We run barns, packing halls and open sheds where birds foul the stock, and our sound unit alone stops scaring them after a week. I want a pan-and-tilt laser turret under its own weather hood, on a small frame that also carries the unit's horn. Each time the sound plays, it sweeps a taught path past the perches, several hundred times a day. We'd build about 200 a year, run them ourselves and pay for every repair, so our fitters must be able to change worn parts on site. Mid-priced: neither a toy nor survey equipment.

The laser is green, 532 nm, under 5 mW and class 2M, and has to show at 100 m. The turret should pan at 30 degrees a second and tilt at 20. In dry halls we'd leave the hood off; there it should pan at least 300 degrees and tilt from 10 below level to 80 above. With the hood on I still want the beam over 230 degrees round and 45 degrees up, because birds perch high. People will grab the head, so it must take 150 N by hand against either end of travel. It mustn't flop when the power goes.

Our control case gives 12 V; stay within 23 W. Its 5 mm cable ends in a 15 mm plug and carries a stop loop. When that opens, beam and motors die and stay dead until someone switches on again. The horn weighs 0.45 kg, is 104 mm square at the mouth and 150 mm deep, and hangs from two M6 bolts 40 mm apart. Expect -10 to +35 °C, dust, droppings and hosing, so IP55. Everything together, without the case, should fit in 340 wide, 270 deep and 550 mm high, weigh under 11 kg, and bolt to a floor, beam or wall.

**Design reasoning**

**What the beam and a hand ask for**

Eye safety comes first. A 2.5 mm beam of 4 mW goes whole into a 7 mm pupil. Widened to 25 mm, the pupil takes 1 - exp(-2 x 7²/25²) = 14.5 percent, or 0.58 mW, under the 1 mW that a blink covers. So the head needs a ten-times expander: a -6 mm lens and a 60 mm lens, with a clear aperture of 29 mm.

Pointing comes next. At 100 m a bare stepper's 1.8 degree step moves the spot 3.1 m. A 4 to 1 reduction makes that 0.79 m, and microsteps divide it further.

The largest load is the hand. The head's front corner lies 92 mm from the pan axis, so 150 N gives 13.8 N m in pan. In tilt the lever is 81 mm, giving 12.2 N m. No motor of this size should hold that, so both axes get solid stops.

**Turning the laser or turning a mirror**

A fixed laser under a turning mirror would save the wires in the head. But the mirror needs a clear dome all round, which droppings would cover. I turn the laser behind one flat window instead.

One arm would be simpler than two, but the head would overhang it. Two arms put the tilt bearings 94 mm apart, and leave one arm for the belt and the other for the wires and motion board. The head's sides are flat and run 1.5 mm from each arm. In front of the arms it widens into wings, and these limit how far it can look down.

**Pan joint**

A hollow spindle of 303 stainless stands on a deck in the base. The turntable runs on it on two 6904 bearings, 25 mm apart. With 150 N at the head's highest point, 315 mm above the shelf, the upper bearing carries 150 x 250/25 = 1,500 N, against roughly 3,700 N static. At the spindle's step the stress is 38.2 N m over 699 mm³, or 55 MPa.

The large pulley, 72 teeth, is keyed to the spindle and stands still. The motor rides on the turntable and walks round it with 18 teeth. That keeps both motors and their drivers on the turning side, so only supply and data cross the joint. A plain cable would twist some hundred thousand times a year; a six-way slip ring in the spindle's neck avoids that.

A hardened 5 mm pin meets a lug in the base and ends the travel at 350 degrees. The hand puts 13.8/0.059 = 234 N on it. The pin sees about 115 MPa where it leaves the turntable, and the 4.8 mm cast lug about 57 MPa where it joins the well's wall, counting only the 8 mm of height that the pin touches.

**Tilt joint**

Two stainless trunnions bolt into the head, each with its 6804 bearing pressed on at the bench. The right bearing sits against a shoulder; the left one floats on a wave washer, so casting tolerances don't load the pair. Tilt spans only 105 degrees, so the laser's feed needs no slip ring: it lies in a loose turn in the left arm and goes through the trunnion's 8 mm bore.

A dog-point screw in the left arm runs in a slot in the head, 23.5 mm from the axis. The hand puts 520 N on its 4 mm point: 41 MPa in shear, and 145 MPa in bending with the load at the middle of the contact.

**Motors**

Pan turns about 2.8 kg. Taken at 70 mm radius and brought to 30 degrees a second in 0.1 s, it asks 0.07 N m plus seal drag. Half the 0.26 N m holding torque, times 4, gives 0.52 N m. Tilt has 0.28 N m by the same sum from a 0.14 N m motor.

The optics make the head front-heavy. A steel dish of 0.174 kg, 39 mm behind the axis, takes 0.066 N m off that. I estimate that 0.04 N m is left, which the two lip seals should hold without power. That saves a brake.

**Castings, bar and sheet**

At 200 a year, die-casting tools for base, yoke and head would never pay, and milling from solid would turn most of the block into chips. I sand cast these in A356 and machine only the seats, joints and holes. The two arm covers are thinner, 2.5 mm, and are investment cast; their caps are moulded ASA. Shafts, pulleys and optical parts are turned from bar. Gaskets, plates, hood and frame are laser cut.

The hood is 3 mm 304, which stands droppings and hosing; the frame is 3 mm anodised 5052. Shelf, legs and hood end in one plane, so the set also lies flat against a wall. The moving head clears the roof by 90 mm and the back by 21. The supply plug passes a 16 mm hole in the shelf, and the horn hangs below.

The beam sets the hood's height. At 45 degrees it climbs as far as it runs, and half the 29 mm aperture adds 14.5 x 1.41 = 20.5 mm. With a square roof 68 mm lower and cheeks 38 mm deep, the hood would stop the beam at 18 degrees, or 29 within 35 degrees of straight ahead. So the roof's underside lies 171 mm above the tilt axis, and its front corners are cut back to 148 mm from the pan axis, where the beam needs 148 + 20.5 = 168.5 mm. The cheeks are only 18 mm deep and hang 156 mm above the tilt axis. In front they end 134 mm from the pan axis, where the beam needs 154.5 mm; where the 230 degrees end, it crosses them at 126 mm and needs 146.5. This costs some shelter.

**Keeping water out and the laser warm**

The yoke's skirt overlaps a lip on the base by 3 mm, and a lip seal runs on the spindle behind it. Water that gets past leaves the well by a 4 mm drain. O-rings close the lid and the spindle's foot, and foam gaskets squeezed by a third close the head, the covers and the yoke. The laser module works from 15 to 50 °C, so a 5 W foil warms its barrel. The controller blanks the beam outside that range.

**Stop circuit**

A relay on the stop loop feeds both the motors and the laser, and holds itself through its own contact. Once it drops, it stays off until the power button is switched off and on. No software is involved.

**Building and repairing it**

Head, trunnions and tilt motor go into the yoke on the bench. The base takes spindle, turntable, pulley, slip ring and pan motor from above, and then the yoke. The motion board, the input board and the lid follow, then the optics and bezel, and the covers last.

For repair, three screws open an arm. The tilt belt is under the right cover, the motion board under the left. The pan belt is slower: both covers come off, then three plugs and four M4 screws, and the yoke lifts away. It has to rise 55 mm to clear the motor, and the roof leaves 120, so the hood stays on. The lens rings and the spindle nut need pin and hook spanners.

**Check against the brief**

- Space: met, 300 x 238 x 548 mm.
- Mass: met by estimate as drawn. I budget 9.2 kg, and adding up the pieces gives up to 9.6 kg. The hood alone is about 3.7 kg. Stiffening it comes on top, so the changed set must be weighed against the 11 kg.
- Travel without the hood: met, 350 degrees of pan, and tilt from -15 to +90.
- Beam round the hood: met, 260 degrees.
- Beam 45 degrees up under the hood: met on drawn sizes by the sum above, over the whole 230 degrees. Only 1.5 mm is left at the cheeks' front, so folding and homing errors must still be worked out there. The controller cuts it above 45 degrees, and above 40 beyond 115 degrees of pan to either side, so that it never strikes the steel. Where the hood is left off, clear these limits in the controller.
- Speed: the motors turn at only 20 and 13 rpm, but it isn't shown until the seals' cold drag and the tilt load are set against 0.52 and 0.28 N m.
- Taught path at each sound: socket and data line are there; the controller's program isn't shown, and must be tested.
- Several hundred sweeps a day: slip ring, laser feed and seals need an endurance run.
- 150 N at the stops: met in the parts summed above. Yield is about 165 MPa for the lug in A356-T6, a temper still to be specified, 205 for the spindle, whose sharp step may triple its 55, and 450 for the screw. Shelf and legs are still to be calculated.
- Class 2M: met by the sum above, to be confirmed by measurement. Visibility at 100 m: to be tested.
- No flop without power: to be tested, with worn seals too.
- Power: not shown. The rails' 1.9 A make 22.8 W, and the relay's coil comes on top. If more than 23 W is measured, the heater must pause while the motors run.
- Stop: met by the circuit, to be tested at each installation.
- IP55: to be tested.
- Temperature: to be tested. In air of 35 °C I estimate 48 °C at a laser that never rests, only 2 below its limit, so the controller must give it rests. Whether 5 W lifts it from -10 to 15 °C is to be worked out.
- Repair on site: met, with the pan belt as a slow job and the slip ring as a slower one, since its fixed leads end under the lid. Pressed bearings are changed together with their trunnion or turntable.
- Horn and mounting: met, except on a wall without the hood. There are two M6 holes 40 mm apart in the shelf, four M6 holes in the feet for a floor or beam, and 7 mm holes in the hood's back for a wall. A wall therefore needs the hood. For a dry hall's wall without it, the frame still lacks a bolting flange at the back.
- Mid-priced: not costed.

There are three more weak spots. There are no encoders, so a lost step shows only at the next home mark, and until then the beam can stray. This stays open: homing before each sweep, or encoders, must be added, and the buyer asked how far it may stray. The roof is no handle: I estimate about 65 N at its tip. A fitter on a ladder may still steady himself by it, and should find the 150 N that the head takes, so this is missed. Before release the hood must be stiffened clear of the beam, at some cost in weight. To be worked out is the force's whole way down: the back beside its window, the bend at its foot, the toes, and the 3 mm shelf under them. The model doesn't have this stiffening. And standing loose the set tips backward at about 17 degrees, so it must be bolted down.

design.py (build123d, millimetres) builds the pieces and their assembly, and ends with product, the parts list, where each made piece names the folder of its shop programs. Its other words: bodies: what moves as one, the first standing still; joins: how the copies of a body hold; joints: a tree, each at 0 in the pose drawn; stops: copies that meet at the end of a range; couples: gears, screws, belts and cables; cables: drawn only; order: each copy with the way it comes from, and how far; show: about six seconds of the product at work; in_place: wound, tied or threaded where it sits; yearly: how many are made in a year; spec: the ratings, loads, sizes and flows of such a product; drives: what moves each axis; tools: tool points with their payload. Part 1 of 3:

FILE: design.py
"""Pan and tilt laser turret that scares birds, under its hood on the sound unit's frame."""

import math
from functools import cache

from build123d import *


UP = (Align.CENTER, Align.CENTER, Align.MIN)
DOWN = (Align.CENTER, Align.CENTER, Align.MAX)
SIDES = (-1, 1)
CLEAR = {3: 3.4, 4: 4.5, 6: 6.6}  # clearance holes, by thread
CAST_FILLET, LEAD_IN = 3, 0.5
EDGE_BREAK = 0.4  # milled on the base's rims, brushed round on the cut edges of frame and hood
PRESS, SLIP = 0.02, 0.02  # how much a seat is under a pressed pin or outer ring (N7), and over a floating one

PAN, PAN_TRAVEL = -26, 350
TILT, TILT_LOW, TILT_HIGH, TILT_HOME = 21, -15, 90, -10  # a little below TILT_LOW the head's wings would meet the arms

# Frame and hood, folded from one gauge. The roof keeps off rain and droppings, and is no handle. All heights from here on count from the shelf.
SHEET, BEND_R, CORNER_R = 3, 3, 8
HOOD_W, HOOD_H, HOOD_BACK, ROOF_FRONT = 228, 408, 116, -122
ROOF_CORNER = [(84, ROOF_FRONT), (HOOD_W / 2, -85)]  # cut back, so that the beam passes at 45 degrees
SHELF_W, SHELF_FRONT, SHELF_BACK, LEG_FRONT = 300, -82, HOOD_BACK, -38  # shelf, legs and hood end in one plane, and lie on a wall together
FRAME_H, FRAME_FOOT = 140, 35
LEG_KNEE, LEG_TOE, FOOT_FRONT = 45, 15, -110  # below its knee each leg spreads forward under the roof's tip
ANCHORS = [(side * 130, y) for side in SIDES for y in (-95, 100)]  # M6, into a floor, beam or mast bracket
GROMMET_AT, GROMMET_HOLE, GROMMET_BORE = (-88, -54), 16, 13  # the supply plug passes the bare hole
CHEEK_H, CHEEK_FRONT, GUSSET_H, GUSSET_L, GUSSET_TIP, CORNER_GAP = 18, -70, 38, 40, 14, 0.5
TOE_IN, TOE_OUT, TOE_FRONT = 80, 104, -16
HOOD_BOLTS = [(side * 92, y) for side in SIDES for y in (-3, 70)]
WALL_HOLE = 7
WALL_HOLES = [(0, 313), *[(side * 88, z) for side in SIDES for z in (25, 169, 313)], (-83, 66), (83, 129)]
HOOD_WINDOW_W, HOOD_WINDOW_TOP = 125, 296
HOOD_WINDOW_H = 60
HORN_BOLTS, HORN_BRACKET_T = [(side * 20, 96) for side in SIDES], 2

# Base
FOOT, FOOT_R, FOOT_TOP, FOOT_BLEND, LID_T, LID_NOTCH = 154, 14, 12, 4, 3, (18, 1)
FOOT_BOLTS = [(a * 65, b * 65) for a in SIDES for b in SIDES]
FOOT_SPOT, SPOT_DEEP = 19, 0.5
BASE_R, SEAM_R, SEAM_Z, SEAM_GAP = 74.5, 71.5, 95, 1
LIP_R, LIP_TOP, WELL_R = 69.2, 99, (65.5, 67)  # labyrinth under the skirt, and the well for the pan hub
ROOM_R = (70, 68.8)
DECK_Z, DECK_T, PAD_D, PAD_Z, PAD_BOSS_Z = 44, 5, 52, 50, 38
PORT_Z, PORT_SEAT, PORT_WALL, BUTTON_TAB = 30, 71.5, 5, 4.75  # the seats lie deep enough to clean up in the cast wall
BUTTON_TURN, SOCKET_TURN, GLAND_TURN = 23.5, 72, 252  # from the front, toward the right
PORTS = [(-BUTTON_TURN, 19.2, 23), (BUTTON_TURN, 19.2, 23), (SOCKET_TURN, 13, 20), (GLAND_TURN, 12.2, 18)]  # turn, hole, spot face
LID_SCREWS, LID_SINK = [(a * 69, b * 46) for a in SIDES for b in SIDES], 6.9
LID_RING, PAD_RING, RING_GROOVE_W, RING_GROOVE_DEEP = (145, 2), (22, 2), 2.8, 1.5  # O-rings under the flange and under the spindle
BLIND_M3, DEEP_M3, BLIND_M4 = 6.8, 8, 9.5  # depths of tapped holes
INPUT_BOARD, INPUT_AT, INPUT_Z = (76, 36), (0, 37), 39
INPUT_HOLES = [(a * 34, b * 14) for a in SIDES for b in SIDES]
BASE_CLIP_AT, BASE_CLIP_Z = (-26, -9.5), 36  # the screw of the harness's lower clip
LUG_T, LUG_TOP, LUG_R = 4.8, 87, 55  # pan stop
DRAIN_TURN, DRAIN_D, DRAIN_Z = 160, 4, 50.8  # it opens at the well's floor

# Pan joint
PAN_BEARING, PAN_SEAL = (20, 37, 9), (25, 37, 5)  # 6904-2RS and its lip seal: bore, outside, width
PAN_BEARING_Z = (61, 86)
SPACER_D, SPACER_L = 25, PAN_BEARING_Z[1] - PAN_BEARING_Z[0] - PAN_BEARING[2]
SPINDLE_BORE, SPINDLE_PILOT, SPINDLE_FLANGE, SPINDLE_FLANGE_T, SPINDLE_PCD, SPINDLE_TOP = 11.5, 18, 48, 4, 36, 114
SPINDLE_SEAT, SPINDLE_SINK = 19.99, 9.2  # h6: the inner rings stand still, and the nut clamps them
SPINDLE_LOW, SPINDLE_THREAD = 45, (20, 1, 7.5)  # M20 x 1 for the KM4 nut, and its length
NECK_D, NECK_TOP, NECK_SCREW_Z = 18.5, 119, 116.5  # above the thread, for the slip ring's set screw
SLIP_RING, SLIP_STUB, SLIP_FLATS = (12.5, 16), (5, 3.5), 4  # a standard capsule and its rotor's end: diameter, length
FORK_W, FORK_TIP, FORK_PLAY = 11, 5.5, 0.2
KEY, KEY_L, KEY_SEAT, KEY_Z = 3, 10, 1.8, 100.5  # DIN 6885 A 3 x 3 x 10
WAVE_H, WAVE_T = 1, 0.5  # the wave washers' working height and strip
HUB_D, HUB_Z, WEB_Z, WEB_TOP, DISH_R = 46, 55, 89, 95, (51, 53)
TABLE_D, TABLE_TOP, TABLE_PILOT = 134, 104, 4
REBATE_R, REBATE_DEEP, TABLE_GASKET_T = 63.5, 2, 3  # the foam ring under the yoke and its covers
TABLE_SCREWS = [(a * 50.5, b * 29) for a in SIDES for b in SIDES]  # from above, under the covers
PAN_PIN_AT, PIN_D, PIN_L, PIN_SOCKET = (0, -59), 5, 30, 6
VENT_AT = (-36, -20)
PAN_POSTS, PAN_POST_H = [(side * 25.5, y) for side in SIDES for y in (28, 39)], 20
PAN_MAGNET_R, PAN_HALL_POST_H = 19.5, 15
CLIP_POST_AT, CLIP_POST_H = (-30, -9.5), 25  # for the slip ring's fork and the harness's upper clip
HARNESS_D, CLIP_T, CLIP_W, CLIP_ARM, WASHER_T = 3, 1.2, 10, 8, 0.5  # CLIP_ARM: from the cable's side to the screw

# Belt drives, GT2 at 4 to 1
PITCH, BELT_W, PITCH_DEPTH, GROOVE_D, GROOVE_DEEP = 2, 6, 0.254, 1.15, 0.75
FLARE_D, FLARE_OUT = 1.5, 0.35  # the flanks open toward the tips, along a circle whose centre lies outside them
SMALL_TEETH, LARGE_TEETH, PULLEY_W = 18, 72, 8
PAN_BELT_TEETH, TILT_BELT_TEETH = 88, 150
PAN_PULLEY_HUB, TILT_PULLEY_HUB, TILT_PULLEY_DISH = (25, 4), (30, 4), (40, 5)  # the dish reaches back over the bearing's boss
MOTOR_SIDE, MOTOR_PITCH, MOTOR_PILOT, MOTOR_SHAFT, MOTOR_FLAT = 42.3, 31, 22, 20, 15  # NEMA 17 face
PAN_MOTOR_L, TILT_MOTOR_L, PLATE_T, TENSION = 34, 20, 2, 3
SMALL_PULLEY_L, SMALL_PULLEY_BELT, SMALL_PULLEY_SCREW = 16, 11.5, 3.5  # its end, the middle of its belt and its set screw, from the hub's face
PAN_HUB_AT, TILT_HUB_AT = 3, 21  # that face, from the motor's. The tilt pulley is turned round, which keeps its belt's edge 4 mm from the cover
MAGNET = (3, 2)

# Yoke
TILT_Z = 234
SKIRT = [(SEAM_R, SEAM_Z + SEAM_GAP), (68.2, 165), (61.5, TILT_Z)]  # radius, height
SKIRT_BORE, SKIRT_STEP, LEDGE_R, LEDGE_T = 140, TABLE_TOP - TABLE_PILOT, 64, 3
YOKE_FOOT_W, YOKE_FOOT_T, YOKE_FOOT_R = 10, 5, 62.5
ARM_IN, ARM_OUT, ARM_EDGE_R, ARM_BLEND = 37.5, 41, 3, 8
SCOOP_FRONT, SCOOP_BACK = (-23, 200, 62), (26, 215, 52)  # the arm's face, the height where it curves away, the radius
CRADLE_Y, CRADLE_Z, CRADLE_R, CRADLE_FILLET = -36, 160, 380, 5
ARM_HUB_R, ARM_HUB_END = (34, 31.5), 66
YOKE_WALL, YOKE_ROOM_R, COVER_WALL, GASKET_T, GASKET_GAP = 4, (66.4, 64.8), 2.5, 1.5, 1
COVER_SCREWS, COVER_SEATS = [(0, 190), (-36.5, 124), (36.5, 124)], (58, 51, 51)
COVER_BOSS_X, COVER_COLUMN, COVER_SINK = 48, 10.8, 7.6
COVER_PILOT, COVER_SOCKET = (6, 3), (6.2, 2.5)  # the two lower bosses locate the cover
CAP_T, CAP_CROWN, CAP_FIELD_R, DIMPLES, DIMPLE_R = 3, 1.5, 27, 12, 20.5
CAP_BORE = 54

# Tilt joint
TILT_BEARING, TILT_SEAL = (20, 32, 7), (20, 28, 4)  # 6804-2RS and its lip seal: bore, outside, width
TILT_BOSS_D, TILT_BOSS_X, TILT_BOSS_NECK, SEAL_X, SEAL_STOP = 42, 50.5, (38, 5), 38.5, 24
AXLE_BOSS_X, TRUNNION_X, TRUNNION_BORE, TRUNNION_PCD, COLLAR = 23, 29, 8, 14, (23.5, 2)
DOWEL, DOWEL_OUT, DOWEL_HOLE = (3, 8), 3, 3.1  # one in each end of a trunnion clocks the head, and the flag or the pulley
TRUNNION_SEAT, TRUNNION_TRACK = 20.01, 19.98  # k5 in the bearing, which passes freely over the seal's track
AXLE_RING, AXLE_RING_X, AXLE_GROOVE = (20, 1.5), 31, (22.4, 2)  # the O-ring that seals each trunnion into the head; its groove's diameter and width
STOP_R, STOP_SEAT_X, STOP_SPOT, STOP_DOG = 23.5, 48.5, 12, 4  # a dog point in the left arm runs in a slot in the head's side
STOP_SLOT_W, STOP_SLOT_DEEP, STOP_PAD_X = 5, 3, 30
FLAG_W, TILT_MAGNET_R, ARM_CLIP_AT = 8, 25, (11.5, 189)
TILT_PLATE_SCREWS = [(a * 27.5, b * 11) for a in SIDES for b in SIDES]
MOTOR_WINDOW, LEAD_NOTCH, CABLE_WINDOW, CABLE_WINDOW_Z = (46, 47), (8, 5), (48, 22), 119
BOARD_T, BOARD_X = 1.6, 46
MOTION_BOARD, MOTION_AT = (56, 46), (6, 157)
MOTION_HOLES = [(a * 24, b * 19) for a in SIDES for b in SIDES]
HALL_BOARD, HALL_MIDDLE, HALL_HOLES = (23, 15), (0, -5), [(side * 7.5, -8.5) for side in SIDES]

# Head: x along the tilt axis, y up, z along the beam
HEAD_HALF, FLANGE_Z, HEAD_SEAM, FACE_Z = 36, 35, 38, 71
SHELL_OVALS = [(HEAD_SEAM, 66, 43), (20, 64, 47.5), (0, 60.5, 50.5), (-20, 54.5, 48.5), (-36, 45, 41.5), (-48, 32, 30), (-55, 18, 17), (-57.5, 6, 5.5)]  # z, half width, half height
BEZEL_OVALS = [(HEAD_SEAM + GASKET_GAP, 66, 43), (50, 64.6, 42.3), (60, 62.4, 41.3), (FACE_Z, 59.2, 40)]
FACE_OVAL, RIM_T, LOBE_D, LOBE_BLEND, HEAD_WALL = (54.5, 34.5), 3, 14, 2.5, 3.5
HEAD_SCREWS, HEAD_SCREW_SEAT, HEAD_SCREW_SINK = [(a * 39.5, b * 28) for a in SIDES for b in SIDES], 65, 6.2
SPIGOT, COLUMN_R = (6, 4.5), (4.7, 4.4)  # the screws' columns, at the gasket and at the face
TONGUE_W, TONGUE_TIP, TONGUE_Z, TONGUE_Y, TONGUE_PAD, TONGUE_PLAY = 24, 10, 29, -40.5, -37.5, 0.6
FACE_SCREWS, FACE_PLATE_Z, FACE_PLATE_T = [(a * 41.5, b * 18) for a in SIDES for b in SIDES], 56.5, 1.5
FACE_POST_H, FACE_BOSS_D = 12, 7
WINDOW_T, WINDOW_LAND, BOND = 2, 1.6, 0.3  # BOND: the sealant's thickness round the window
RING_D, RING_H, RING_THREAD, RING_PITCH, APERTURE = 55, 6.5, 42, 0.75, 29
RETAINER_H, RETAINER_NOSE, NOSE_FLAT = 3, (31.8, 1.3), 20.2
SPANNER_HOLE, SPANNER_PITCH, RETAINER_HOLE_DEEP = (2, 2), 35, 1.5  # for a pin spanner: diameter, depth
# A 10 x expander, f -6 and f 60, widens the beam from 2.5 to 25 mm. The small lens rides on the laser's nose: sliding the laser 2 mm either way sets the focus.
LENS, LENS_Z, SPREADER = (32, 2, 31), 56, (6, 2)  # diameter, edge, radius of the face
CELL_D, CELL_H, CELL_BORE, CELL_THREAD, CELL_RELIEF = 11.8, 3, 4, (9, 0.5, 4.5), (8.2, 1.1)  # M9 x 0.5 and its length
LASER, LASER_Z, TAIL_D, TAIL_Z, TAIL_FLAT, FLAT_L, NOSE_Z = (12, 35), 4, 28, -25, 12, 40, 61
DRIVER_BOARD, DRIVER_Z, DRIVER_HOLES = (26, 44), -8, [(0, -10), (0, 10)]
LASER_SCREWS_Z, BARREL_FLANGE, BARREL_D = (-18, -6), (48, 4), 35
HEATER_W, HEATER_T, HEATER_Z, HEATER_END, HEATER_PAD = 20, 0.3, 8, 3, (2, 6, 10)  # a 50 x 20 foil round the barrel's tail
# A steel dish in the back of the head balances the optics, so that the seals hold the head when the power is off
WEIGHT_Z, WEIGHT_BOSS, WEIGHT_D, WEIGHT_W, WEIGHT_WEB, WEIGHT_SINK = -43, 10, 64, 42, 5, 9.2
WEIGHT_CUP, WEIGHT_BACK, WEIGHT_POCKET, WEIGHT_CONE = (48, 10), (30, 5), 14, 11

# Where the keyed plugs sit on each board
INPUT_PLUGS = {"supply": (16, 13), "joystick": (-17, 13), "harness": (0, -13), "bus": (-9.5, -13), "power button": (17, -13), "laser button": (-17, -13)}
MOTION_PLUGS = {"harness": (0, -18.5), "pan motor": (-13, -18.5), "tilt motor": (13, -18.5), "pan home": (24, -9), "tilt home": (13, 19.5), "laser": (-15, 19.5)}
DRIVER_PLUGS = {"feed": (0, -18), "diode": (0, 18), "heater": (9, -16)}
HALL_PLUG, PLUG_TOP, PLUG_SIDE = (0, -9), 7.5, 4


def pitch_radius(teeth):
    return teeth * PITCH / (2 * math.pi)


def belt_centres(teeth):
    """The distance between the two shafts at which a belt of so many teeth is taut."""
    large, small = pitch_radius(LARGE_TEETH), pitch_radius(SMALL_TEETH)
    free = teeth * PITCH - math.pi * (large + small)
    return round((free + math.sqrt(free**2 - 8 * (large - small) ** 2)) / 4, 1)


def polar(radius, angle):
    return radius * math.cos(math.radians(angle)), radius * math.sin(math.radians(angle))


PAN_CENTRES, TILT_CENTRES = belt_centres(PAN_BELT_TEETH), belt_centres(TILT_BELT_TEETH)
TILT_MOTOR_Z = TILT_Z - TILT_CENTRES
TIP_R = pitch_radius(LARGE_TEETH) - PITCH_DEPTH
GROOVE_R = TIP_R - GROOVE_DEEP + GROOVE_D / 2
FORK_L, FORK_TURN = math.hypot(*CLIP_POST_AT), math.degrees(math.atan(CLIP_POST_AT[1] / CLIP_POST_AT[0]))
KEYWAY_R = PAN_BEARING[0] / 2 + KEY - KEY_SEAT + 0.2
STOP_AT = (STOP_R, TILT_Z)
MOTOR_HOLES = [(a * MOTOR_PITCH / 2, b * MOTOR_PITCH / 2) for a in SIDES for b in SIDES]
SPINDLE_HOLES = [polar(SPINDLE_PCD / 2, 45 + 90 * k) for k in range(4)]
TRUNNION_HOLES, DOWEL_AT = [polar(TRUNNION_PCD / 2, 30 + 120 * k) for k in range(3)], (0, TRUNNION_PCD / 2)
INPUT_BOSSES = [(INPUT_AT[0] + x, INPUT_AT[1] + y) for x, y in INPUT_HOLES]
PAN_HALL_POSTS = [(x, y - PAN_MAGNET_R) for x, y in HALL_HOLES]
BOARD_BOSSES = [(MOTION_AT[0] + y, MOTION_AT[1] + z) for y, z in MOTION_HOLES]
HALL_BOSSES = [(y, TILT_Z - TILT_MAGNET_R + z) for y, z in HALL_HOLES]
BEARING_X, BEARING_BORE = TILT_BOSS_X - TILT_BEARING[2], TILT_BEARING[1] + SLIP  # the outer rings stand still under their load, and slide in by hand
WINDOW_Z = FACE_Z - RIM_T - WINDOW_T


def half_section(points, rounds=()):
    """A closed outline of (radius, height) points, to be revolved about z. rounds: (point, radius) for the corners that are rounded."""
    with BuildSketch(Plane.XZ) as outline:
        with BuildLine():
            Polyline(*points, close=True)
        make_face()
        for corner, radius in rounds:
            fillet(outline.vertices().sort_by_distance((*corner, 0))[0], radius)
    return outline.sketch


def turned(points, rounds=()):
    with BuildPart() as part:
        revolve(half_section(points, rounds), Axis.Z)
    return part.part


def turned_down(diameter, length, lead_in):
    """What comes off the end of a boss at z = 0, to leave a spigot with a lead-in."""
    r = diameter / 2
    return turned([(r - lead_in, 0), (r, -lead_in), (r, -length), (r + 3, -length), (r + 3, 0)])


def across(x):
    """The plane square to x at x, with y and z as its coordinates."""
    return Plane.YZ.offset(x)


def port(turn, radius=PORT_SEAT, z=PORT_Z):
    """The plane of a fitting in the base's wall, looking outward."""
    way = Vector(*polar(1, turn - 90), 0)
    return Plane(way * radius + Vector(0, 0, z), Vector(*polar(1, turn), 0), way)


def folded(points):
    """The section of a sheet that is folded along these points of its outer face, which lies to the right."""
    with BuildSketch() as section:
        with BuildLine():
            Polyline(*points)
            offset(amount=SHEET, side=Side.LEFT, kind=Kind.INTERSECTION)
        make_face()
        for corner in points[1:-1]:
            outer, inner = section.vertices().sort_by_distance((*corner, 0))[:2]
            for at, radius in ((outer, BEND_R + SHEET), (inner, BEND_R)):
                fillet(section.vertices().sort_by_distance(at)[0], radius)
    return section.sketch


def cut_edges(sheet):
    """Where the cut meets either face of a folded sheet, without the short lines and arcs inside the bend reliefs."""
    wide = [face for face in sheet.faces() if 2 * face.area > SHEET * sum(edge.length for edge in face.edges())]
    edges = [edge for face in wide for edge in face.edges()]
    return [edge for edge in edges if edges.count(edge) == 1 and edge.length > (SHEET + 0.1 if edge.geom_type == GeomType.LINE else 10)]


# ---------------------------------------------------------------- frame and hood

def make_frame():
    half, bend = SHELF_W / 2, BEND_R + SHEET
    with BuildPart() as frame:
        with BuildSketch(Plane.XZ.offset(-SHELF_BACK)):
            add(folded([(half - FRAME_FOOT, -FRAME_H), (half, -FRAME_H), (half, 0), (-half, 0), (-half, -FRAME_H), (FRAME_FOOT - half, -FRAME_H)]))
        extrude(amount=SHELF_BACK - FOOT_FRONT)
        with BuildSketch(across(0)):  # the legs' front edges
            Polygon((LEG_FRONT, 0), (FOOT_FRONT, 0), (FOOT_FRONT, LEG_TOE - FRAME_H), (LEG_FRONT, -LEG_KNEE), align=None)
        extrude(amount=half, both=True, mode=Mode.SUBTRACT)
        fillet(frame.edges().filter_by(Axis.Z).filter_by_position(Axis.Z, -FRAME_H, SHEET - FRAME_H), CORNER_R)
        with BuildSketch():
            with Locations((0, (SHELF_FRONT + SHELF_BACK) / 2)):
                RectangleRounded(SHELF_W, SHELF_BACK - SHELF_FRONT, 3)
            with Locations(*[(side * half, LEG_FRONT - SHEET) for side in SIDES]):  # bend reliefs
                Rectangle(2 * bend, SHELF_W, align=(Align.CENTER, Align.MIN), mode=Mode.SUBTRACT)
        extrude(amount=-SHEET)
        with Locations(*FOOT_BOLTS, *HOOD_BOLTS, *HORN_BOLTS, *[(x, y, SHEET - FRAME_H) for x, y in ANCHORS]):
            Hole(CLEAR[6] / 2, SHEET)
        with Locations(GROMMET_AT):
            Hole(GROMMET_HOLE / 2, SHEET)
        fillet(cut_edges(frame.part), EDGE_BREAK)
    return frame.part


def make_hood():
    half, bend = HOOD_W / 2, BEND_R + SHEET
    flat, root = half - bend, HOOD_BACK - bend
    with BuildPart() as hood:
        with BuildSketch(across(-flat)):  # foot, back and roof
            add(folded([(root - 1, 0), (HOOD_BACK, 0), (HOOD_BACK, HOOD_H), (CHEEK_FRONT, HOOD_H)]))
        extrude(amount=2 * flat)
        with BuildSketch(Plane.XZ.offset(-HOOD_BACK)):
            with Locations((0, HOOD_H / 2)):
                Rectangle(HOOD_W, HOOD_H - 2 * bend)
        extrude(amount=SHEET)
        with BuildSketch(Plane.XZ.offset(-root)):  # cheeks
            add(folded([(half, HOOD_H - CHEEK_H), (half, HOOD_H), (-half, HOOD_H), (-half, HOOD_H - CHEEK_H)]))
        extrude(amount=root - CHEEK_FRONT)
        fillet(hood.edges().filter_by(Axis.X).group_by(Axis.Y)[0].group_by(Axis.Z)[0], CORNER_R)
        with BuildSketch(Plane.XY.offset(HOOD_H)):  # the roof goes on flat in front of the cheeks, behind a bend relief
            rim = [*ROOF_CORNER, (half, CHEEK_FRONT - SHEET), (flat, CHEEK_FRONT - SHEET), (flat, CHEEK_FRONT)]
            Polygon(*rim, *[(-x, y) for x, y in rim[::-1]], align=None)
        extrude(amount=-SHEET)
        with BuildSketch(Plane.XZ.offset(-root)):  # gussets
            add(folded([(-half, GUSSET_H), (-half, 0), (half, 0), (half, GUSSET_H)]))
        extrude(amount=GUSSET_L)
        with BuildSketch(across(0)):
            Polygon((root, GUSSET_H), (root - GUSSET_L, GUSSET_H), (root - GUSSET_L, GUSSET_TIP), align=None)
        extrude(amount=half, both=True, mode=Mode.SUBTRACT)
        with BuildSketch(Plane.XZ.offset(-root)):  # cheeks and gussets reach back toward the back wall, and stop just short of it
            for z, height in (((GUSSET_H + bend) / 2, GUSSET_H - bend), (HOOD_H - (CHEEK_H + bend) / 2, CHEEK_H - bend)):
                with Locations(*[(side * (half - SHEET / 2), z) for side in SIDES]):
                    Rectangle(SHEET, height)
        extrude(amount=CORNER_GAP - BEND_R)
        with BuildSketch():  # the toes reach forward on both sides of the turret's foot
            with Locations((0, (root + TOE_FRONT) / 2)):
                RectangleRounded(2 * TOE_OUT, root - TOE_FRONT, 5)
        extrude(amount=SHEET)
        with BuildSketch():
            RectangleRounded(2 * TOE_IN, 2 * TOE_IN, FOOT_R)
        extrude(amount=SHEET, mode=Mode.SUBTRACT)
        with Locations(*[(x, y, SHEET) for x, y in HOOD_BOLTS + HORN_BOLTS]):
            Hole(CLEAR[6] / 2, SHEET)
        with BuildSketch(Plane.XZ.offset(-HOOD_BACK)):
            with Locations(*WALL_HOLES):
                Circle(WALL_HOLE / 2)
            with Locations((0, HOOD_WINDOW_TOP - HOOD_WINDOW_H / 2)):
                RectangleRounded(HOOD_WINDOW_W, HOOD_WINDOW_H, 6)
        extrude(amount=SHEET, mode=Mode.SUBTRACT)
        fillet(cut_edges(hood.part), EDGE_BREAK)
    return hood.part


# ---------------------------------------------------------------- base

def base_well():
    """The open well above the deck, with the spindle's pad and the lug that ends the pan travel."""
    top = DECK_Z + DECK_T
    with BuildPart() as well:
        revolve(half_section([(PAD_D / 2 + 1, top), (WELL_R[0], top), (WELL_R[1], LIP_TOP), (WELL_R[1], LIP_TOP + 5), (0, LIP_TOP + 5), (0, PAD_Z), (PAD_D / 2, PAD_Z)], [((WELL_R[0], top), 3)]), Axis.Z)
        with BuildSketch(Plane.XY.offset(LUG_TOP)):
            with Locations((0, LUG_R + 10)):
                RectangleRounded(LUG_T, 20, 1.5)
        extrude(amount=top - LUG_TOP - 1, taper=-1.5, mode=Mode.SUBTRACT)
    return well.part


def base_room():
    """The sealed room under the deck, with flats for the fittings' nuts and bosses for the board, the clip and the spindle's screws."""
    with BuildPart() as room:
        revolve(half_section([(0, -5), (ROOM_R[0], -5), (ROOM_R[0], LID_T), (ROOM_R[1], DECK_Z), (0, DECK_Z)], [((ROOM_R[1], DECK_Z), 1.5)]), Axis.Z)
        for turn, _, _ in PORTS:
            with Locations(port(turn, PORT_SEAT - PORT_WALL)):
                Box(40, 4 * DECK_Z, 10, align=UP, mode=Mode.SUBTRACT)
        for places, radius, z in ((INPUT_BOSSES, 4, INPUT_Z), ([BASE_CLIP_AT], 4, BASE_CLIP_Z), (SPINDLE_HOLES, 4.7, PAD_BOSS_Z)):
            with Locations(*[(x, y, z) for x, y in places]):
                Cone(radius, radius + 0.3, DECK_Z - z, align=UP, mode=Mode.SUBTRACT)
    return room.part


def base_body(stock=0):
    """Flange, wall and well; stock is what the foundry leaves under the flange and on the rim."""
    wall = [(0, FOOT_TOP), (BASE_R, FOOT_TOP), (SEAM_R, SEAM_Z), (SEAM_R - 0.2, LIP_TOP + stock), (0, LIP_TOP + stock)]
    with BuildPart() as body:
        with BuildSketch(Plane.XY.offset(LID_T - stock)):
            RectangleRounded(FOOT, FOOT, FOOT_R)
        extrude(amount=FOOT_TOP - LID_T + stock, taper=1.5)
        fillet(body.edges().group_by(Axis.Z)[-1], 1.5)
        with BuildPart():  # the blend from flange to wall runs out at the middle of each side
            extrude(body.faces().sort_by(Axis.Z)[-1], FOOT_BLEND, taper=30)
            revolve(half_section([(0, FOOT_TOP - 1), (FOOT, FOOT_TOP - 1), (FOOT, FOOT_TOP), wall[1], wall[2], (0, SEAM_Z)], [(wall[1], FOOT_BLEND)]), Axis.Z, mode=Mode.INTERSECT)
        revolve(half_section(wall), Axis.Z)
        add(base_well(), mode=Mode.SUBTRACT)
    return body.part


def make_base():
    with BuildPart() as base:
        add(base_body())
        with BuildSketch(Plane.XY.offset(SEAM_Z)):  # the step under the skirt
            Circle(BASE_R)
            Circle(LIP_R, mode=Mode.SUBTRACT)
        extrude(amount=LIP_TOP - SEAM_Z, mode=Mode.SUBTRACT)
        rims = [base.faces().filter_by(Plane.XY).filter_by_position(Axis.Z, z - 0.1, z + 0.1)[0].outer_wire() for z in (LID_T, SEAM_Z, LIP_TOP)]
        chamfer([edge for rim in rims for edge in rim.edges()], EDGE_BREAK)
        add(base_room(), mode=Mode.SUBTRACT)
        with Locations(*[(x, y, FOOT_TOP) for x, y in FOOT_BOLTS]):
            CounterBoreHole(CLEAR[6] / 2, FOOT_SPOT / 2, SPOT_DEEP, FOOT_TOP)
        with Locations((0, 0, PAD_Z)):
            CounterSinkHole(SPINDLE_PILOT / 2, SPINDLE_PILOT / 2 + LEAD_IN, 10, 90)
            with Locations(*SPINDLE_HOLES):  # M4
                Hole(2, BLIND_M4)
        for turn, hole, spot in PORTS:
            with Locations(port(turn)):
                Cylinder(spot / 2, 5, align=UP, mode=Mode.SUBTRACT)
                mouth = base.edges(Select.LAST).filter_by(GeomType.BSPLINE)
                chamfer(mouth, EDGE_BREAK)
                Hole(hole / 2, PORT_WALL + 1)
        with Locations(port(DRAIN_TURN, BASE_R, DRAIN_Z)):
            Hole(DRAIN_D / 2, 13)
        for o_ring, z in ((LID_RING, LID_T), (PAD_RING, PAD_Z - RING_GROOVE_DEEP)):
            with BuildSketch(Plane.XY.offset(z)):
                Circle((sum(o_ring) + RING_GROOVE_W) / 2)
                Circle((sum(o_ring) - RING_GROOVE_W) / 2, mode=Mode.SUBTRACT)
            extrude(amount=RING_GROOVE_DEEP, mode=Mode.SUBTRACT)
        with Locations(*[(x, y, LID_T) for x, y in LID_SCREWS], *[(x, y, INPUT_Z) for x, y in INPUT_BOSSES]):  # M3
            Cylinder(1.5, BLIND_M3, align=UP, mode=Mode.SUBTRACT)
        with Locations((*BASE_CLIP_AT, BASE_CLIP_Z)):  # M3
            Cylinder(1.5, DEEP_M3, align=UP, mode=Mode.SUBTRACT)
    return base.part


# ---------------------------------------------------------------- yoke

def yoke_side(wall=0):
    """The yoke seen along the tilt axis: scooped in front, a higher shoulder behind."""
    (front, front_z, front_r), (back, back_z, back_r) = SCOOP_FRONT, SCOOP_BACK
    low, far = SKIRT[0][1] - 10, max(front_r - front, back + back_r)
    with BuildSketch(Plane.YZ) as side:
        with BuildLine():
            Polyline((back + back_r, back_z - back_r - wall), (far, back_z - back_r - wall), (far, low), (front - front_r, low), (front - front_r, front_z - front_r - wall))
            RadiusArc((front - front_r, front_z - front_r - wall), (front + wall, front_z), -front_r - wall)
            Polyline((front + wall, front_z), (front + wall, TILT_Z), (back - wall, TILT_Z), (back - wall, back_z))
            RadiusArc((back - wall, back_z), (back + back_r, back_z - back_r - wall), -back_r - wall)
        make_face()
    return side.sketch


def arm_hub(end, wall):
    """The tapering drum at the top of the right arm, from the middle to that end."""
    slope = (ARM_HUB_R[0] - ARM_HUB_R[1]) / (ARM_HUB_END - ARM_IN)
    root = TILT_Z + ARM_HUB_R[0] + slope * ARM_IN - wall
    with BuildPart() as hub:
        with BuildSketch(Plane.XZ):
            Polygon((0, TILT_Z), (end, TILT_Z), (end, root - slope * end), (0, root), align=None)
        revolve(axis=Axis((0, 0, TILT_Z), (1, 0, 0)))
    return hub.part


@cache
def yoke_skin(wall=0):
    """The outside of the yoke with both covers on; with a wall."""
    rim = [(r - wall, z) for r, z in SKIRT]
    with BuildPart() as arm:
        extrude(yoke_side(wall), SEAM_R + 1, dir=(1, 0, 0))
        add(arm_hub(SEAM_R + 1, wall + 0.1))  # the blend runs out just under the drum
        fillet([e for e in arm.edges() if e.geom_type in (GeomType.HYPERBOLA, GeomType.BSPLINE)], ARM_BLEND + wall)
    with BuildPart() as skin:
        with BuildSketch(Plane.XZ):
            with BuildLine():
                ThreePointArc(*rim)
                Polyline(rim[2], (0, TILT_Z), (0, rim[0][1]), rim[0])
            make_face()
        revolve(axis=Axis.Z)
        add(arm.part, mode=Mode.INTERSECT)
        if not wall:
            fillet([e for e in skin.edges().filter_by(GeomType.BSPLINE) if e.center().X > ARM_IN], ARM_EDGE_R)
        add(arm_hub(ARM_HUB_END - wall, wall))
        mirror(about=Plane.YZ)
    return skin.part


def yoke_gap(wall=0):
    """The gap between the arms, with its cradle floor that rises to the rear."""
    with BuildPart() as gap:
        with Locations(Location((0, CRADLE_Y, CRADLE_Z + CRADLE_R), (0, 90, 0))):
            Cylinder(CRADLE_R + wall, 2 * (ARM_IN + wall), rotation=(0, 0, 180))
        fillet(gap.edges().filter_by(GeomType.CIRCLE), CRADLE_FILLET + wall)
    return gap.part


def yoke_room():
    """The room for the motors, with a ledge for the turntable's gasket and a column for the pan pin."""
    low, high = SKIRT[0][1] - 5, CRADLE_Z + 10
    with BuildPart() as room:
        with Locations((0, 0, low)):
            Cone(*YOKE_ROOM_R, high - low, align=UP)
        extrude(yoke_side(YOKE_WALL), ARM_OUT - 5, both=True, mode=Mode.INTERSECT)
        add(yoke_gap(YOKE_WALL), mode=Mode.SUBTRACT)
        fillet([e for e in room.edges() if e.center().Z > TABLE_TOP and e.geom_type in (GeomType.HYPERBOLA, GeomType.CIRCLE) or e.center().Z > TILT_MOTOR_Z], CAST_FILLET)
        with BuildSketch(Plane.XY.offset(low)):
            Circle(SEAM_R)
            Circle(LEDGE_R, mode=Mode.SUBTRACT)
        extrude(amount=TABLE_TOP + LEDGE_T - low, mode=Mode.SUBTRACT)
        with BuildSketch(Plane.XY.offset(TABLE_TOP - 2)):
            SlotCenterPoint((0, -LEDGE_R), PAN_PIN_AT, PIN_D + 6)
        extrude(amount=PIN_SOCKET + 6, mode=Mode.SUBTRACT)
    return room.part


def yoke_feet(stock=0):
    """Two on each side plate, for the screws into the turntable."""
    half = YOKE_FOOT_W / 2
    with BuildPart() as feet:
        with BuildSketch(Plane.XY.offset(TABLE_TOP - stock)):
            for x, y in TABLE_SCREWS[2:]:
                Polygon((ARM_OUT - 1, y - half - 0.3), (YOKE_FOOT_R, y - half + 0.3), (YOKE_FOOT_R, y + half - 0.3), (ARM_OUT - 1, y + half + 0.3), align=None)
            Circle(YOKE_FOOT_R, mode=Mode.INTERSECT)
        extrude(amount=YOKE_FOOT_T + 2 * stock)
        mirror(about=Plane.YZ)
    return feet.part


def yoke_bosses(side):
    """What stands on one side plate: (y, z, diameter, x of its face)."""
    bosses = [(0, TILT_Z, TILT_BOSS_D, TILT_BOSS_X)] + [(y, z, 9, COVER_BOSS_X) for y, z in COVER_SCREWS]
    if side < 0:
        bosses += [(*STOP_AT, 11, STOP_SEAT_X)] + [(y, z, 7.5, BOARD_X) for y, z in BOARD_BOSSES] + [(y, z, 7.5, COVER_BOSS_X) for y, z in [*HALL_BOSSES, ARM_CLIP_AT]]
    return bosses


def yoke_window(side):
    """The opening in one side plate: width, height, height of its middle."""
    return (*MOTOR_WINDOW, TILT_MOTOR_Z) if side > 0 else (*CABLE_WINDOW, CABLE_WINDOW_Z)


def bearing_seat(side):
    """The right bearing is located; the left one floats on a wave washer."""
    return BEARING_X - WAVE_H * (side < 0)


def outward(side, x, y, z):
    """A place on the left or right, with z pointing outward."""
    return Location((side * x, y, z), (0, side * 90, 0))


def yoke_body():
    """What lies between the two covers."""
    with BuildPart() as body:
        add(yoke_skin())
        Box(2 * ARM_OUT, 4 * SEAM_R, 4 * TILT_Z, mode=Mode.INTERSECT)
        add(yoke_gap(), mode=Mode.SUBTRACT)
    return body.part


def make_yoke():
    with BuildPart() as yoke:
        add(yoke_body())
        add(yoke_room(), mode=Mode.SUBTRACT)
        for diameter, top in ((SKIRT_BORE, SKIRT_STEP), (TABLE_D, TABLE_TOP)):
            Cylinder(diameter / 2, top, align=UP, mode=Mode.SUBTRACT)
        add(yoke_feet())
        with Locations(*[(x, y, TABLE_TOP) for x, y in TABLE_SCREWS]):
            Hole(CLEAR[4] / 2, YOKE_FOOT_T)
        with Locations((*PAN_PIN_AT, TABLE_TOP)):
            Cylinder(PIN_D / 2 + 0.05, PIN_SOCKET, align=UP, mode=Mode.SUBTRACT)
        for side in SIDES:
            for y, z, diameter, x in yoke_bosses(side):
                with Locations(outward(side, x, y, z)):
                    Cone(diameter / 2 + 0.3, diameter / 2, x - ARM_OUT + 0.5, align=DOWN)
            width, height, middle = yoke_window(side)
            with BuildSketch(across(side * (ARM_OUT + 1))):
                with Locations((0, middle)):
                    RectangleRounded(width, height, 5)
            extrude(amount=-side * 7, mode=Mode.SUBTRACT)
            with Locations(outward(side, TILT_BOSS_X, 0, TILT_Z)):
                CounterSinkHole(BEARING_BORE / 2, TILT_BEARING[1] / 2 + LEAD_IN, TILT_BOSS_X - bearing_seat(side), 90)
                Hole(TILT_SEAL[1] / 2, TILT_BOSS_X - SEAL_X)
                Hole(SEAL_STOP / 2, TILT_BOSS_X - ARM_IN + 1)
            with Locations(*[outward(side, COVER_BOSS_X, y, z) for y, z in COVER_SCREWS]):  # M3
                Hole(1.5, DEEP_M3)
            with Locations(*[outward(side, COVER_BOSS_X, y, z) for y, z in COVER_SCREWS[1:]]):
                add(turned_down(*COVER_PILOT, LEAD_IN), mode=Mode.SUBTRACT)
            if side > 0:
                with Locations(outward(side, TILT_BOSS_X, 0, TILT_Z)):  # inside the pulley's dish
                    add(turned_down(*TILT_BOSS_NECK, LEAD_IN), mode=Mode.SUBTRACT)
                with BuildSketch(across(ARM_OUT)):  # the motor's lead passes here as the motor goes in
                    with Locations((-width / 2, middle)):
                        SlotOverall(2 * LEAD_NOTCH[1], LEAD_NOTCH[0])
                extrude(amount=-6, mode=Mode.SUBTRACT)
                with Locations(*[outward(side, ARM_OUT, y, TILT_MOTOR_Z + z) for y, z in TILT_PLATE_SCREWS]):  # M3
                    Hole(1.5, 6)
            else:
                with Locations(*[outward(side, BOARD_X, y, z) for y, z in BOARD_BOSSES]):  # M3
                    Hole(1.5, BLIND_M3)
                with Locations(*[outward(side, COVER_BOSS_X, y, z) for y, z in [*HALL_BOSSES, ARM_CLIP_AT]]):  # M3
                    Hole(1.5, DEEP_M3)
                with Locations(outward(side, TILT_BOSS_X, *STOP_AT)):  # M6
                    CounterBoreHole(3, STOP_SPOT / 2, TILT_BOSS_X - STOP_SEAT_X, TILT_BOSS_X - ARM_IN + 1)
    return yoke.part


def cover_room(stock=0):
    """The inside of the right cover, with its three columns; stock is what the foundry leaves on their ends."""
    with BuildPart() as room:
        add(yoke_skin(COVER_WALL))
        with Locations((0, 0, SKIRT_STEP)):  # a ledge with a lead-in rides up on the turntable's gasket
            Cylinder(SEAM_R, TABLE_PILOT + LEDGE_T, align=UP, mode=Mode.SUBTRACT)
        for radius, top in ((SKIRT_BORE / 2, SKIRT_STEP), (TABLE_D / 2 + 0.4, TABLE_TOP), (LEDGE_R, TABLE_TOP + LEDGE_T + 1)):
            Cylinder(radius, top, align=UP)
        with Locations((0, 0, TABLE_TOP)):
            Cone(LEDGE_R + 0.8, LEDGE_R, TABLE_GASKET_T - REBATE_DEEP, align=UP)
        with Locations(*[outward(1, COVER_BOSS_X - COVER_SOCKET[1] * (k > 0) - stock, y, z) for k, (y, z) in enumerate(COVER_SCREWS)]):
            Cylinder(COVER_COLUMN / 2, 30, align=UP, mode=Mode.SUBTRACT)
    return room.part


def cover_body(stock=0):
    """The right cover as it is cast, with stock on the joint face."""
    with BuildPart() as body:
        add(yoke_skin())
        split(bisect_by=across(ARM_OUT + GASKET_GAP - stock))
        add(cover_room(stock), mode=Mode.SUBTRACT)
        with Locations(outward(1, ARM_HUB_END, 0, TILT_Z)):
            CounterSinkHole(CAP_BORE / 2, CAP_BORE / 2 + LEAD_IN, COVER_WALL + 1, 90)
        with Locations(*[outward(1, seat, y, z) for (y, z), seat in zip(COVER_SCREWS, COVER_SEATS)]):
            Cylinder(COVER_SINK / 2, 20, align=UP, mode=Mode.SUBTRACT)
    return body.part


@cache
def make_right_cover():
    with BuildPart() as cover:
        add(cover_body())
        with Locations(*[outward(1, COVER_BOSS_X, y, z) for y, z in COVER_SCREWS]):
            Hole(CLEAR[3] / 2, 20)
        with Locations(*[outward(1, COVER_BOSS_X, y, z) for y, z in COVER_SCREWS[1:]]):
            Cylinder(COVER_SOCKET[0] / 2, COVER_SOCKET[1], align=DOWN, mode=Mode.SUBTRACT)
    return cover.part


def make_left_cover():
    with BuildPart() as cover:
        add(mirror(make_right_cover(), Plane.YZ, mode=Mode.PRIVATE))
    return cover.part


def make_arm_cap():
    """It is bonded into its cover with elastic sealant, and comes off with it."""
    edge, spigot, draft = ARM_HUB_R[1] - 0.2, CAP_BORE / 2 - 0.3, 0.1
    with BuildPart() as cap:
        with BuildSketch(Plane.XZ) as section:
            with BuildLine():
                TangentArc((0, CAP_T + CAP_CROWN), (CAP_FIELD_R, CAP_T + 0.3), tangent=(1, 0))
                Polyline((CAP_FIELD_R, CAP_T + 0.3), (CAP_FIELD_R + 0.5, CAP_T - 0.3), (edge, CAP_T - 0.3), (edge, 0.2),
                         (edge - 1, 0.2), (edge - 1, 0), (spigot, 0), (spigot - draft, -COVER_WALL),
                         (spigot - draft - LEAD_IN, -COVER_WALL - LEAD_IN), (spigot - 1.7, -COVER_WALL - LEAD_IN),
                         (spigot - 1.7 - draft, 0.6), (0, 2.2), (0, CAP_T + CAP_CROWN))
            make_face()
            fillet(section.vertices().sort_by_distance((edge, CAP_T, 0))[0], 1.8)
        revolve(axis=Axis.Z)
        with BuildSketch(Plane.XY.offset(CAP_T + CAP_CROWN)):
            with PolarLocations(DIMPLE_R, DIMPLES):
                SlotOverall(6.5, 4.6)
        extrude(amount=-1.7, taper=25, mode=Mode.SUBTRACT)
    return cap.part


# ---------------------------------------------------------------- head

@cache
def head_loft(ovals, wall=0):
    with BuildPart() as body:
        for z, a, b in ovals:
            with BuildSketch(Plane.XY.offset(z)):
                Ellipse(a - wall, b - wall)
        loft()
    return body.part


def tongue(grow=0):
    """The bezel's tongue under the head, which clocks it on the shell."""
    with BuildPart() as key:
        with BuildSketch(Plane.XZ.offset(-TONGUE_Y - grow)) as outline:
            half = [(TONGUE_TIP / 2 + grow, TONGUE_Z - grow), (TONGUE_W / 2 + grow, HEAD_SEAM - 0.5), (TONGUE_W / 2 + grow, HEAD_SEAM + GASKET_GAP)]
            Polygon(*half, *[(-x, z) for x, z in half[::-1]], align=None)
            fillet(outline.vertices().group_by(Axis.Y)[0], 4 + grow)
        extrude(amount=12)
    return key.part


def shell_room():
    ovals = [(HEAD_SEAM + 1, *SHELL_OVALS[0][1:])] + [(z + HEAD_WALL * (z < -40), a, b) for z, a, b in SHELL_OVALS[1:]]
    with BuildPart() as room:
        add(head_loft(tuple(ovals), HEAD_WALL + 0.3))
        Box(2 * (HEAD_HALF - YOKE_WALL), 200, 200, mode=Mode.INTERSECT)
        with Locations((0, TONGUE_PAD + 1, TONGUE_Z - 4)):
            Box(2 * HEAD_HALF, 20, 20, align=(Align.CENTER, Align.MAX, Align.MIN), mode=Mode.SUBTRACT)
        for side in SIDES:
            with Locations(outward(side, AXLE_BOSS_X, 0, 0)):
                Cone(12, 15, 10, align=UP, mode=Mode.SUBTRACT)
        with Locations((0, 0, WEIGHT_Z)):
            Cone(WEIGHT_BOSS / 2 + 1.5, WEIGHT_BOSS / 2, 13, align=DOWN, mode=Mode.SUBTRACT)
        with Locations(outward(-1, STOP_PAD_X, 0, 0)):  # behind the stop's slot
            Cone(STOP_R + 4.5, STOP_R + 6, 3, align=UP, mode=Mode.SUBTRACT)
    return room.part


def stop_slot():
    """In the head's y and z. Its ends meet the stop screw's point at the ends of the tilt range."""
    short = math.degrees((STOP_SLOT_W - STOP_DOG) / 2 / STOP_R)
    with BuildSketch() as slot:
        with BuildLine(mode=Mode.PRIVATE) as middle:
            CenterArc((0, 0), STOP_R, TILT_LOW - 90 + short, TILT_HIGH - TILT_LOW - 2 * short)
        SlotArc(middle.wire(), STOP_SLOT_W)
    return slot.sketch


def make_head_shell():
    with BuildPart() as shell:
        add(head_loft(tuple(SHELL_OVALS)))
        with Locations(*[(side * (HEAD_HALF + 20), 0, FLANGE_Z) for side in SIDES]):  # flat between the arms, with wings in front of them
            Box(40, 200, 200, align=DOWN, mode=Mode.SUBTRACT)
        add(shell_room(), mode=Mode.SUBTRACT)
        add(tongue(TONGUE_PLAY), mode=Mode.SUBTRACT)
        with Locations(*[(x, y, HEAD_SEAM) for x, y in HEAD_SCREWS]):
            Cylinder(SPIGOT[0] / 2 - 0.05, SPIGOT[1], align=UP)
            Cylinder(1.5, 10, mode=Mode.SUBTRACT)  # M3
        chamfer([edge for edge in shell.edges().group_by(Axis.Z)[-1] if edge.radius > 2], LEAD_IN)
        with Locations((0, 0, WEIGHT_Z)):  # M4
            Cylinder(2, BLIND_M4, align=DOWN, mode=Mode.SUBTRACT)
        with Locations(*[(x, y, FACE_PLATE_Z - FACE_POST_H) for x, y in FACE_SCREWS]):
            Cylinder(FACE_BOSS_D / 2, FACE_PLATE_Z - FACE_POST_H - HEAD_SEAM, align=DOWN)
            Hole(1.5, DEEP_M3)  # M3
        with BuildSketch(across(-HEAD_HALF)):
            add(stop_slot())
        extrude(amount=STOP_SLOT_DEEP, dir=(1, 0, 0), mode=Mode.SUBTRACT)
        for side in SIDES:
            with Locations(outward(side, HEAD_HALF, 0, 0)):
                Hole(TILT_BEARING[0] / 2 + 0.01, HEAD_HALF - TRUNNION_X)
                Cone(TILT_BEARING[0] / 2 - LEAD_IN, TILT_BEARING[0] / 2 + LEAD_IN, 2 * LEAD_IN, align=DOWN, mode=Mode.SUBTRACT)
                with Locations(*TRUNNION_HOLES):  # M3
                    Hole(1.5, HEAD_HALF - AXLE_BOSS_X + 1)
                with Locations(DOWEL_AT):
                    Hole(DOWEL_HOLE / 2, HEAD_HALF - AXLE_BOSS_X + 1)
                Hole(TRUNNION_BORE / 2, HEAD_HALF - AXLE_BOSS_X + 1)
            with Locations(outward(side, AXLE_RING_X, 0, 0)):
                Cylinder(AXLE_GROOVE[0] / 2, AXLE_GROOVE[1], mode=Mode.SUBTRACT)
    return shell.part


def face_opening(grow=0):
    """The oval with its four lobes; grown, it gives the window and the window's rebate."""
    with BuildSketch() as opening:
        Ellipse(FACE_OVAL[0] + grow, FACE_OVAL[1] + grow)
        with Locations(*HEAD_SCREWS):
            Circle(LOBE_D / 2 - grow, mode=Mode.SUBTRACT)
        fillet([v for v in opening.vertices() if abs(v.Y) > 1], LOBE_BLEND + grow)
    return opening.sketch


def bezel_room():
    with BuildPart() as room:
        add(head_loft(((HEAD_SEAM - 2, *BEZEL_OVALS[0][1:]), *BEZEL_OVALS[1:]), HEAD_WALL - 0.3))
        split(bisect_by=Plane.XY.offset(WINDOW_Z), keep=Keep.BOTTOM)
        with Locations(*[(x, y, HEAD_SEAM - 3) for x, y in HEAD_SCREWS]):
            Cone(*COLUMN_R, FACE_Z - HEAD_SEAM + 3, align=UP, mode=Mode.SUBTRACT)
        with BuildSketch(Plane.YZ):  # the pad over the tongue
            Polygon((TONGUE_PAD, HEAD_SEAM - 3), (TONGUE_PAD, HEAD_SEAM + 5), (TONGUE_Y - 2, HEAD_SEAM + 12), (TONGUE_Y - 2, HEAD_SEAM - 3), align=None)
        extrude(amount=HEAD_HALF, both=True, mode=Mode.SUBTRACT)
        with BuildSketch(Plane.XY.offset(WINDOW_Z)):
            add(face_opening())
        extrude(amount=FACE_Z - WINDOW_Z + 1)
    return room.part


def bezel_body():
    with BuildPart() as body:
        add(head_loft(tuple(BEZEL_OVALS)))
        fillet(body.edges().group_by(Axis.Z)[-1], 1.2)
        with BuildPart():
            add(head_loft(((HEAD_SEAM + GASKET_GAP, *BEZEL_OVALS[0][1:]), *SHELL_OVALS[1:3])))
            add(tongue(), mode=Mode.INTERSECT)
    return body.part


def make_head_bezel():
    with BuildPart() as bezel:
        add(bezel_body())
        add(bezel_room(), mode=Mode.SUBTRACT)
        with BuildSketch(Plane.XY.offset(WINDOW_Z)):  # the window's rebate is milled
            add(face_opening(WINDOW_LAND + BOND))
        extrude(amount=WINDOW_T, mode=Mode.SUBTRACT)
        with Locations(*[(x, y, FACE_Z) for x, y in HEAD_SCREWS]):
            CounterBoreHole(CLEAR[3] / 2, HEAD_SCREW_SINK / 2, FACE_Z - HEAD_SCREW_SEAT, FACE_Z - HEAD_SEAM)
        with Locations(*[Location((x, y, HEAD_SEAM + GASKET_GAP), (180, 0, 0)) for x, y in HEAD_SCREWS]):
            CounterSinkHole(SPIGOT[0] / 2 + 0.05, SPIGOT[0] / 2 + 0.05 + LEAD_IN, SPIGOT[1] - GASKET_GAP, 90)
    return bezel.part


def make_lid():
    with BuildPart() as lid:
        with BuildSketch():
            RectangleRounded(FOOT, FOOT, FOOT_R)
            with Locations(*FOOT_BOLTS):
                Circle(CLEAR[6] / 2, mode=Mode.SUBTRACT)
            with Locations((0, -FOOT / 2)):  # a blade lifts the lid here
                Rectangle(LID_NOTCH[0], 2 * LID_NOTCH[1], mode=Mode.SUBTRACT)
        extrude(amount=LID_T)
        with Locations(*[Location((x, y, 0), (180, 0, 0)) for x, y in LID_SCREWS]):
            CounterSinkHole(CLEAR[3] / 2, LID_SINK / 2, LID_T, 90)
    return lid.part

def make_cover_gasket():
    """Its x and y are the yoke's y and z."""
    outer, inner = (across(ARM_OUT + GASKET_GAP).to_local_coords(section(yoke_skin(wall), across(ARM_OUT + GASKET_GAP))) for wall in (0.3, 3.6))
    ledge = round(math.sqrt(LEDGE_R**2 - (ARM_OUT + GASKET_GAP) ** 2), 1)
    with BuildPart() as gasket:
        with BuildSketch():
            add(outer)
            add(inner, mode=Mode.SUBTRACT)
            with Locations(*[(side * (ledge + 4), TABLE_TOP + LEDGE_T / 2) for side in SIDES]):  # its ends stand on the turntable's gasket
                Rectangle(8, LEDGE_T)
            Rectangle(4 * SEAM_R, 2 * TABLE_TOP, mode=Mode.SUBTRACT)
        extrude(amount=GASKET_T, dir=(0, 0, 1))
    return gasket.part


def make_table_gasket():
    with BuildPart() as gasket:
        with BuildSketch():
            Circle(TABLE_D / 2 - 0.2)
            Circle(REBATE_R + 0.1, mode=Mode.SUBTRACT)
        extrude(amount=TABLE_GASKET_T)
    return gasket.part


def make_head_gasket():
    _, a, b = BEZEL_OVALS[0]
    with BuildPart() as gasket:
        with BuildSketch(mode=Mode.PRIVATE) as opening:
            Ellipse(a - 3.6, b - 3.6)
            with Locations(*HEAD_SCREWS):
                Circle(COLUMN_R[0] + 1, mode=Mode.SUBTRACT)
            with Locations((0, TONGUE_PAD + 0.5 - 5)):
                Rectangle(2 * a, 10, mode=Mode.SUBTRACT)
            fillet([v for v in opening.vertices() if abs(v.Y) > 1 and abs(v.X) > HEAD_HALF - 2], 1)
        with BuildSketch():
            Ellipse(a - 0.3, b - 0.3)
            add(opening.sketch, mode=Mode.SUBTRACT)
            with Locations((0, TONGUE_Y + 0.3 - 5)):
                Rectangle(TONGUE_W + 1, 10, mode=Mode.SUBTRACT)
            with Locations(*HEAD_SCREWS):
                Circle(SPIGOT[0] / 2 + 0.1, mode=Mode.SUBTRACT)
        extrude(amount=GASKET_T)
    return gasket.part


def make_window():
    """Elastic sealant beds it in the bezel's rebate, and takes up what the acrylic grows in the sun."""
    with BuildPart() as window:
        extrude(face_opening(WINDOW_LAND), WINDOW_T)
    return window.part


def make_face_plate():
    with BuildPart() as plate:
        with BuildSketch():
            Ellipse(FACE_OVAL[0] + 4, FACE_OVAL[1] + 2.5)
            Circle(RING_THREAD / 2 + 0.15, mode=Mode.SUBTRACT)
            with Locations((0, NOSE_FLAT + 0.15)):  # this flat clocks the barrel
                Rectangle(RING_THREAD / 2, 2, align=(Align.CENTER, Align.MIN))
            with Locations(*HEAD_SCREWS):
                Circle(COLUMN_R[0] + 0.7, mode=Mode.SUBTRACT)
            with Locations(*FACE_SCREWS):
                Circle(CLEAR[3] / 2, mode=Mode.SUBTRACT)
        extrude(amount=FACE_PLATE_T)
    return plate.part


def barrel_outline():
    """(radius, z) from the tail along the outside to the nose, and back along the inside."""
    tail, body, flange, nose, seat = TAIL_D / 2, BARREL_D / 2, BARREL_FLANGE[0] / 2, RING_THREAD / 2, LENS[0] / 2 + 0.05
    back, floor = FACE_PLATE_Z - BARREL_FLANGE[1], LASER_Z + CELL_H + 3
    return {
        "tail": [(tail - LEAD_IN, TAIL_Z), (tail, TAIL_Z + LEAD_IN), (tail, 24), (body, 34), (body, back), (flange, back), (flange, FACE_PLATE_Z)],
        "nose": [(nose, FACE_PLATE_Z), (nose, NOSE_Z - LEAD_IN), (nose - LEAD_IN, NOSE_Z)],
        "lens bore": [(seat + LEAD_IN, NOSE_Z), (seat, NOSE_Z - LEAD_IN), (seat, LENS_Z), (APERTURE / 2, LENS_Z), (APERTURE / 2, 36), (9, 26)],
        "chamber": [(9, floor)],
        "laser bore": [(LASER[0] / 2, floor), (LASER[0] / 2, TAIL_Z + LEAD_IN), (LASER[0] / 2 + LEAD_IN, TAIL_Z)]}


def make_barrel():
    """The beam expander's tube: the laser slides in its tail, the large lens sits in its nose."""
    with BuildPart() as barrel:
        revolve(half_section([corner for run in barrel_outline().values() for corner in run]), Axis.Z)
        with Locations((0, TAIL_FLAT, TAIL_Z)):  # the driver's seat
            Box(TAIL_D, 5, FLAT_L, align=(Align.CENTER, Align.MIN, Align.MIN), mode=Mode.SUBTRACT)
        with Locations((0, NOSE_FLAT, FACE_PLATE_Z)):
            Box(TAIL_D, 5, NOSE_Z - FACE_PLATE_Z, align=(Align.CENTER, Align.MIN, Align.MIN), mode=Mode.SUBTRACT)
        with Locations(*[Location((0, TAIL_FLAT, DRIVER_Z - y), (-90, 0, 0)) for _, y in DRIVER_HOLES], *[Location((0, -TAIL_D / 2, z), (90, 0, 0)) for z in LASER_SCREWS_Z]):  # M3
            Hole(1.5, 9)
    return barrel.part


def make_lens_cell():
    """It screws into the laser's nose, and the spreading lens is cemented into it."""
    (thread, _, length), bore, pocket, floor = CELL_THREAD, CELL_BORE / 2, SPREADER[0] / 2 + 0.05, CELL_H - SPREADER[1]
    neck, relief = CELL_RELIEF[0] / 2, -CELL_RELIEF[1]
    return turned([(bore, -length), (thread / 2 - 0.4, -length), (thread / 2, 0.4 - length), (thread / 2, relief), (neck, relief), (neck, 0), (CELL_D / 2, 0),
                   (CELL_D / 2, CELL_H - 0.3), (CELL_D / 2 - 0.3, CELL_H), (pocket, CELL_H), (pocket, floor), (bore, floor)])


def make_lens_ring():
    inner, outer = RING_THREAD / 2, RING_D / 2
    with BuildPart() as lock:
        revolve(half_section([(inner + 0.4, 0), (outer, 0), (outer, RING_H), (inner + 0.4, RING_H), (inner, RING_H - 0.4), (inner, 0.4)], [((outer, RING_H), 1)]), Axis.Z)
        with Locations(Location((0, outer, RING_H / 2), (-90, 0, 0))):  # for a hook spanner
            Hole(SPANNER_HOLE[0] / 2, SPANNER_HOLE[1])
    return lock.part


def make_retaining_ring():
    """It seats on the barrel's nose, and then holds the O-ring squeezed on the lens."""
    outer, nose, top = RING_THREAD / 2, RETAINER_NOSE[0] / 2, RETAINER_H
    with BuildPart() as retainer:
        revolve(half_section([(APERTURE / 2, -RETAINER_NOSE[1]), (nose, -RETAINER_NOSE[1]), (nose, 0), (outer - 0.4, 0), (outer, 0.4), (outer, top - 0.4), (outer - 0.4, top),
                              (APERTURE / 2 + 0.3, top), (APERTURE / 2, top - 0.3)]), Axis.Z)
        with Locations(*[(side * SPANNER_PITCH / 2, 0, top) for side in SIDES]):
            Hole(SPANNER_HOLE[0] / 2, RETAINER_HOLE_DEEP)
    return retainer.part


def weight_outline():
    """(radius, z) of the counterweight, from its seat over the cone and the rim into the cup."""
    rim, back, top = WEIGHT_D / 2, -WEIGHT_BACK[1], WEIGHT_WEB + WEIGHT_CUP[1]
    return {
        "pocket": [(0, 0), (WEIGHT_POCKET / 2, 0), (WEIGHT_POCKET / 2, back)],
        "cone": [(WEIGHT_BACK[0] / 2, back), (rim, back + WEIGHT_CONE)],
        "rim": [(rim, top - LEAD_IN), (rim - LEAD_IN, top)],
        "cup": [(WEIGHT_CUP[0] / 2, top), (WEIGHT_CUP[0] / 2, WEIGHT_WEB), (0, WEIGHT_WEB)]}


def make_counterweight():
    with BuildPart() as weight:
        revolve(half_section([corner for run in weight_outline().values() for corner in run]), Axis.Z)
        Box(WEIGHT_W, 2 * WEIGHT_D, 2 * WEIGHT_D, mode=Mode.INTERSECT)  # it passes between the trunnions' bosses
        with Locations((0, 0, WEIGHT_WEB)):
            CounterSinkHole(CLEAR[4] / 2, WEIGHT_SINK / 2, WEIGHT_WEB, 90)
    return weight.part
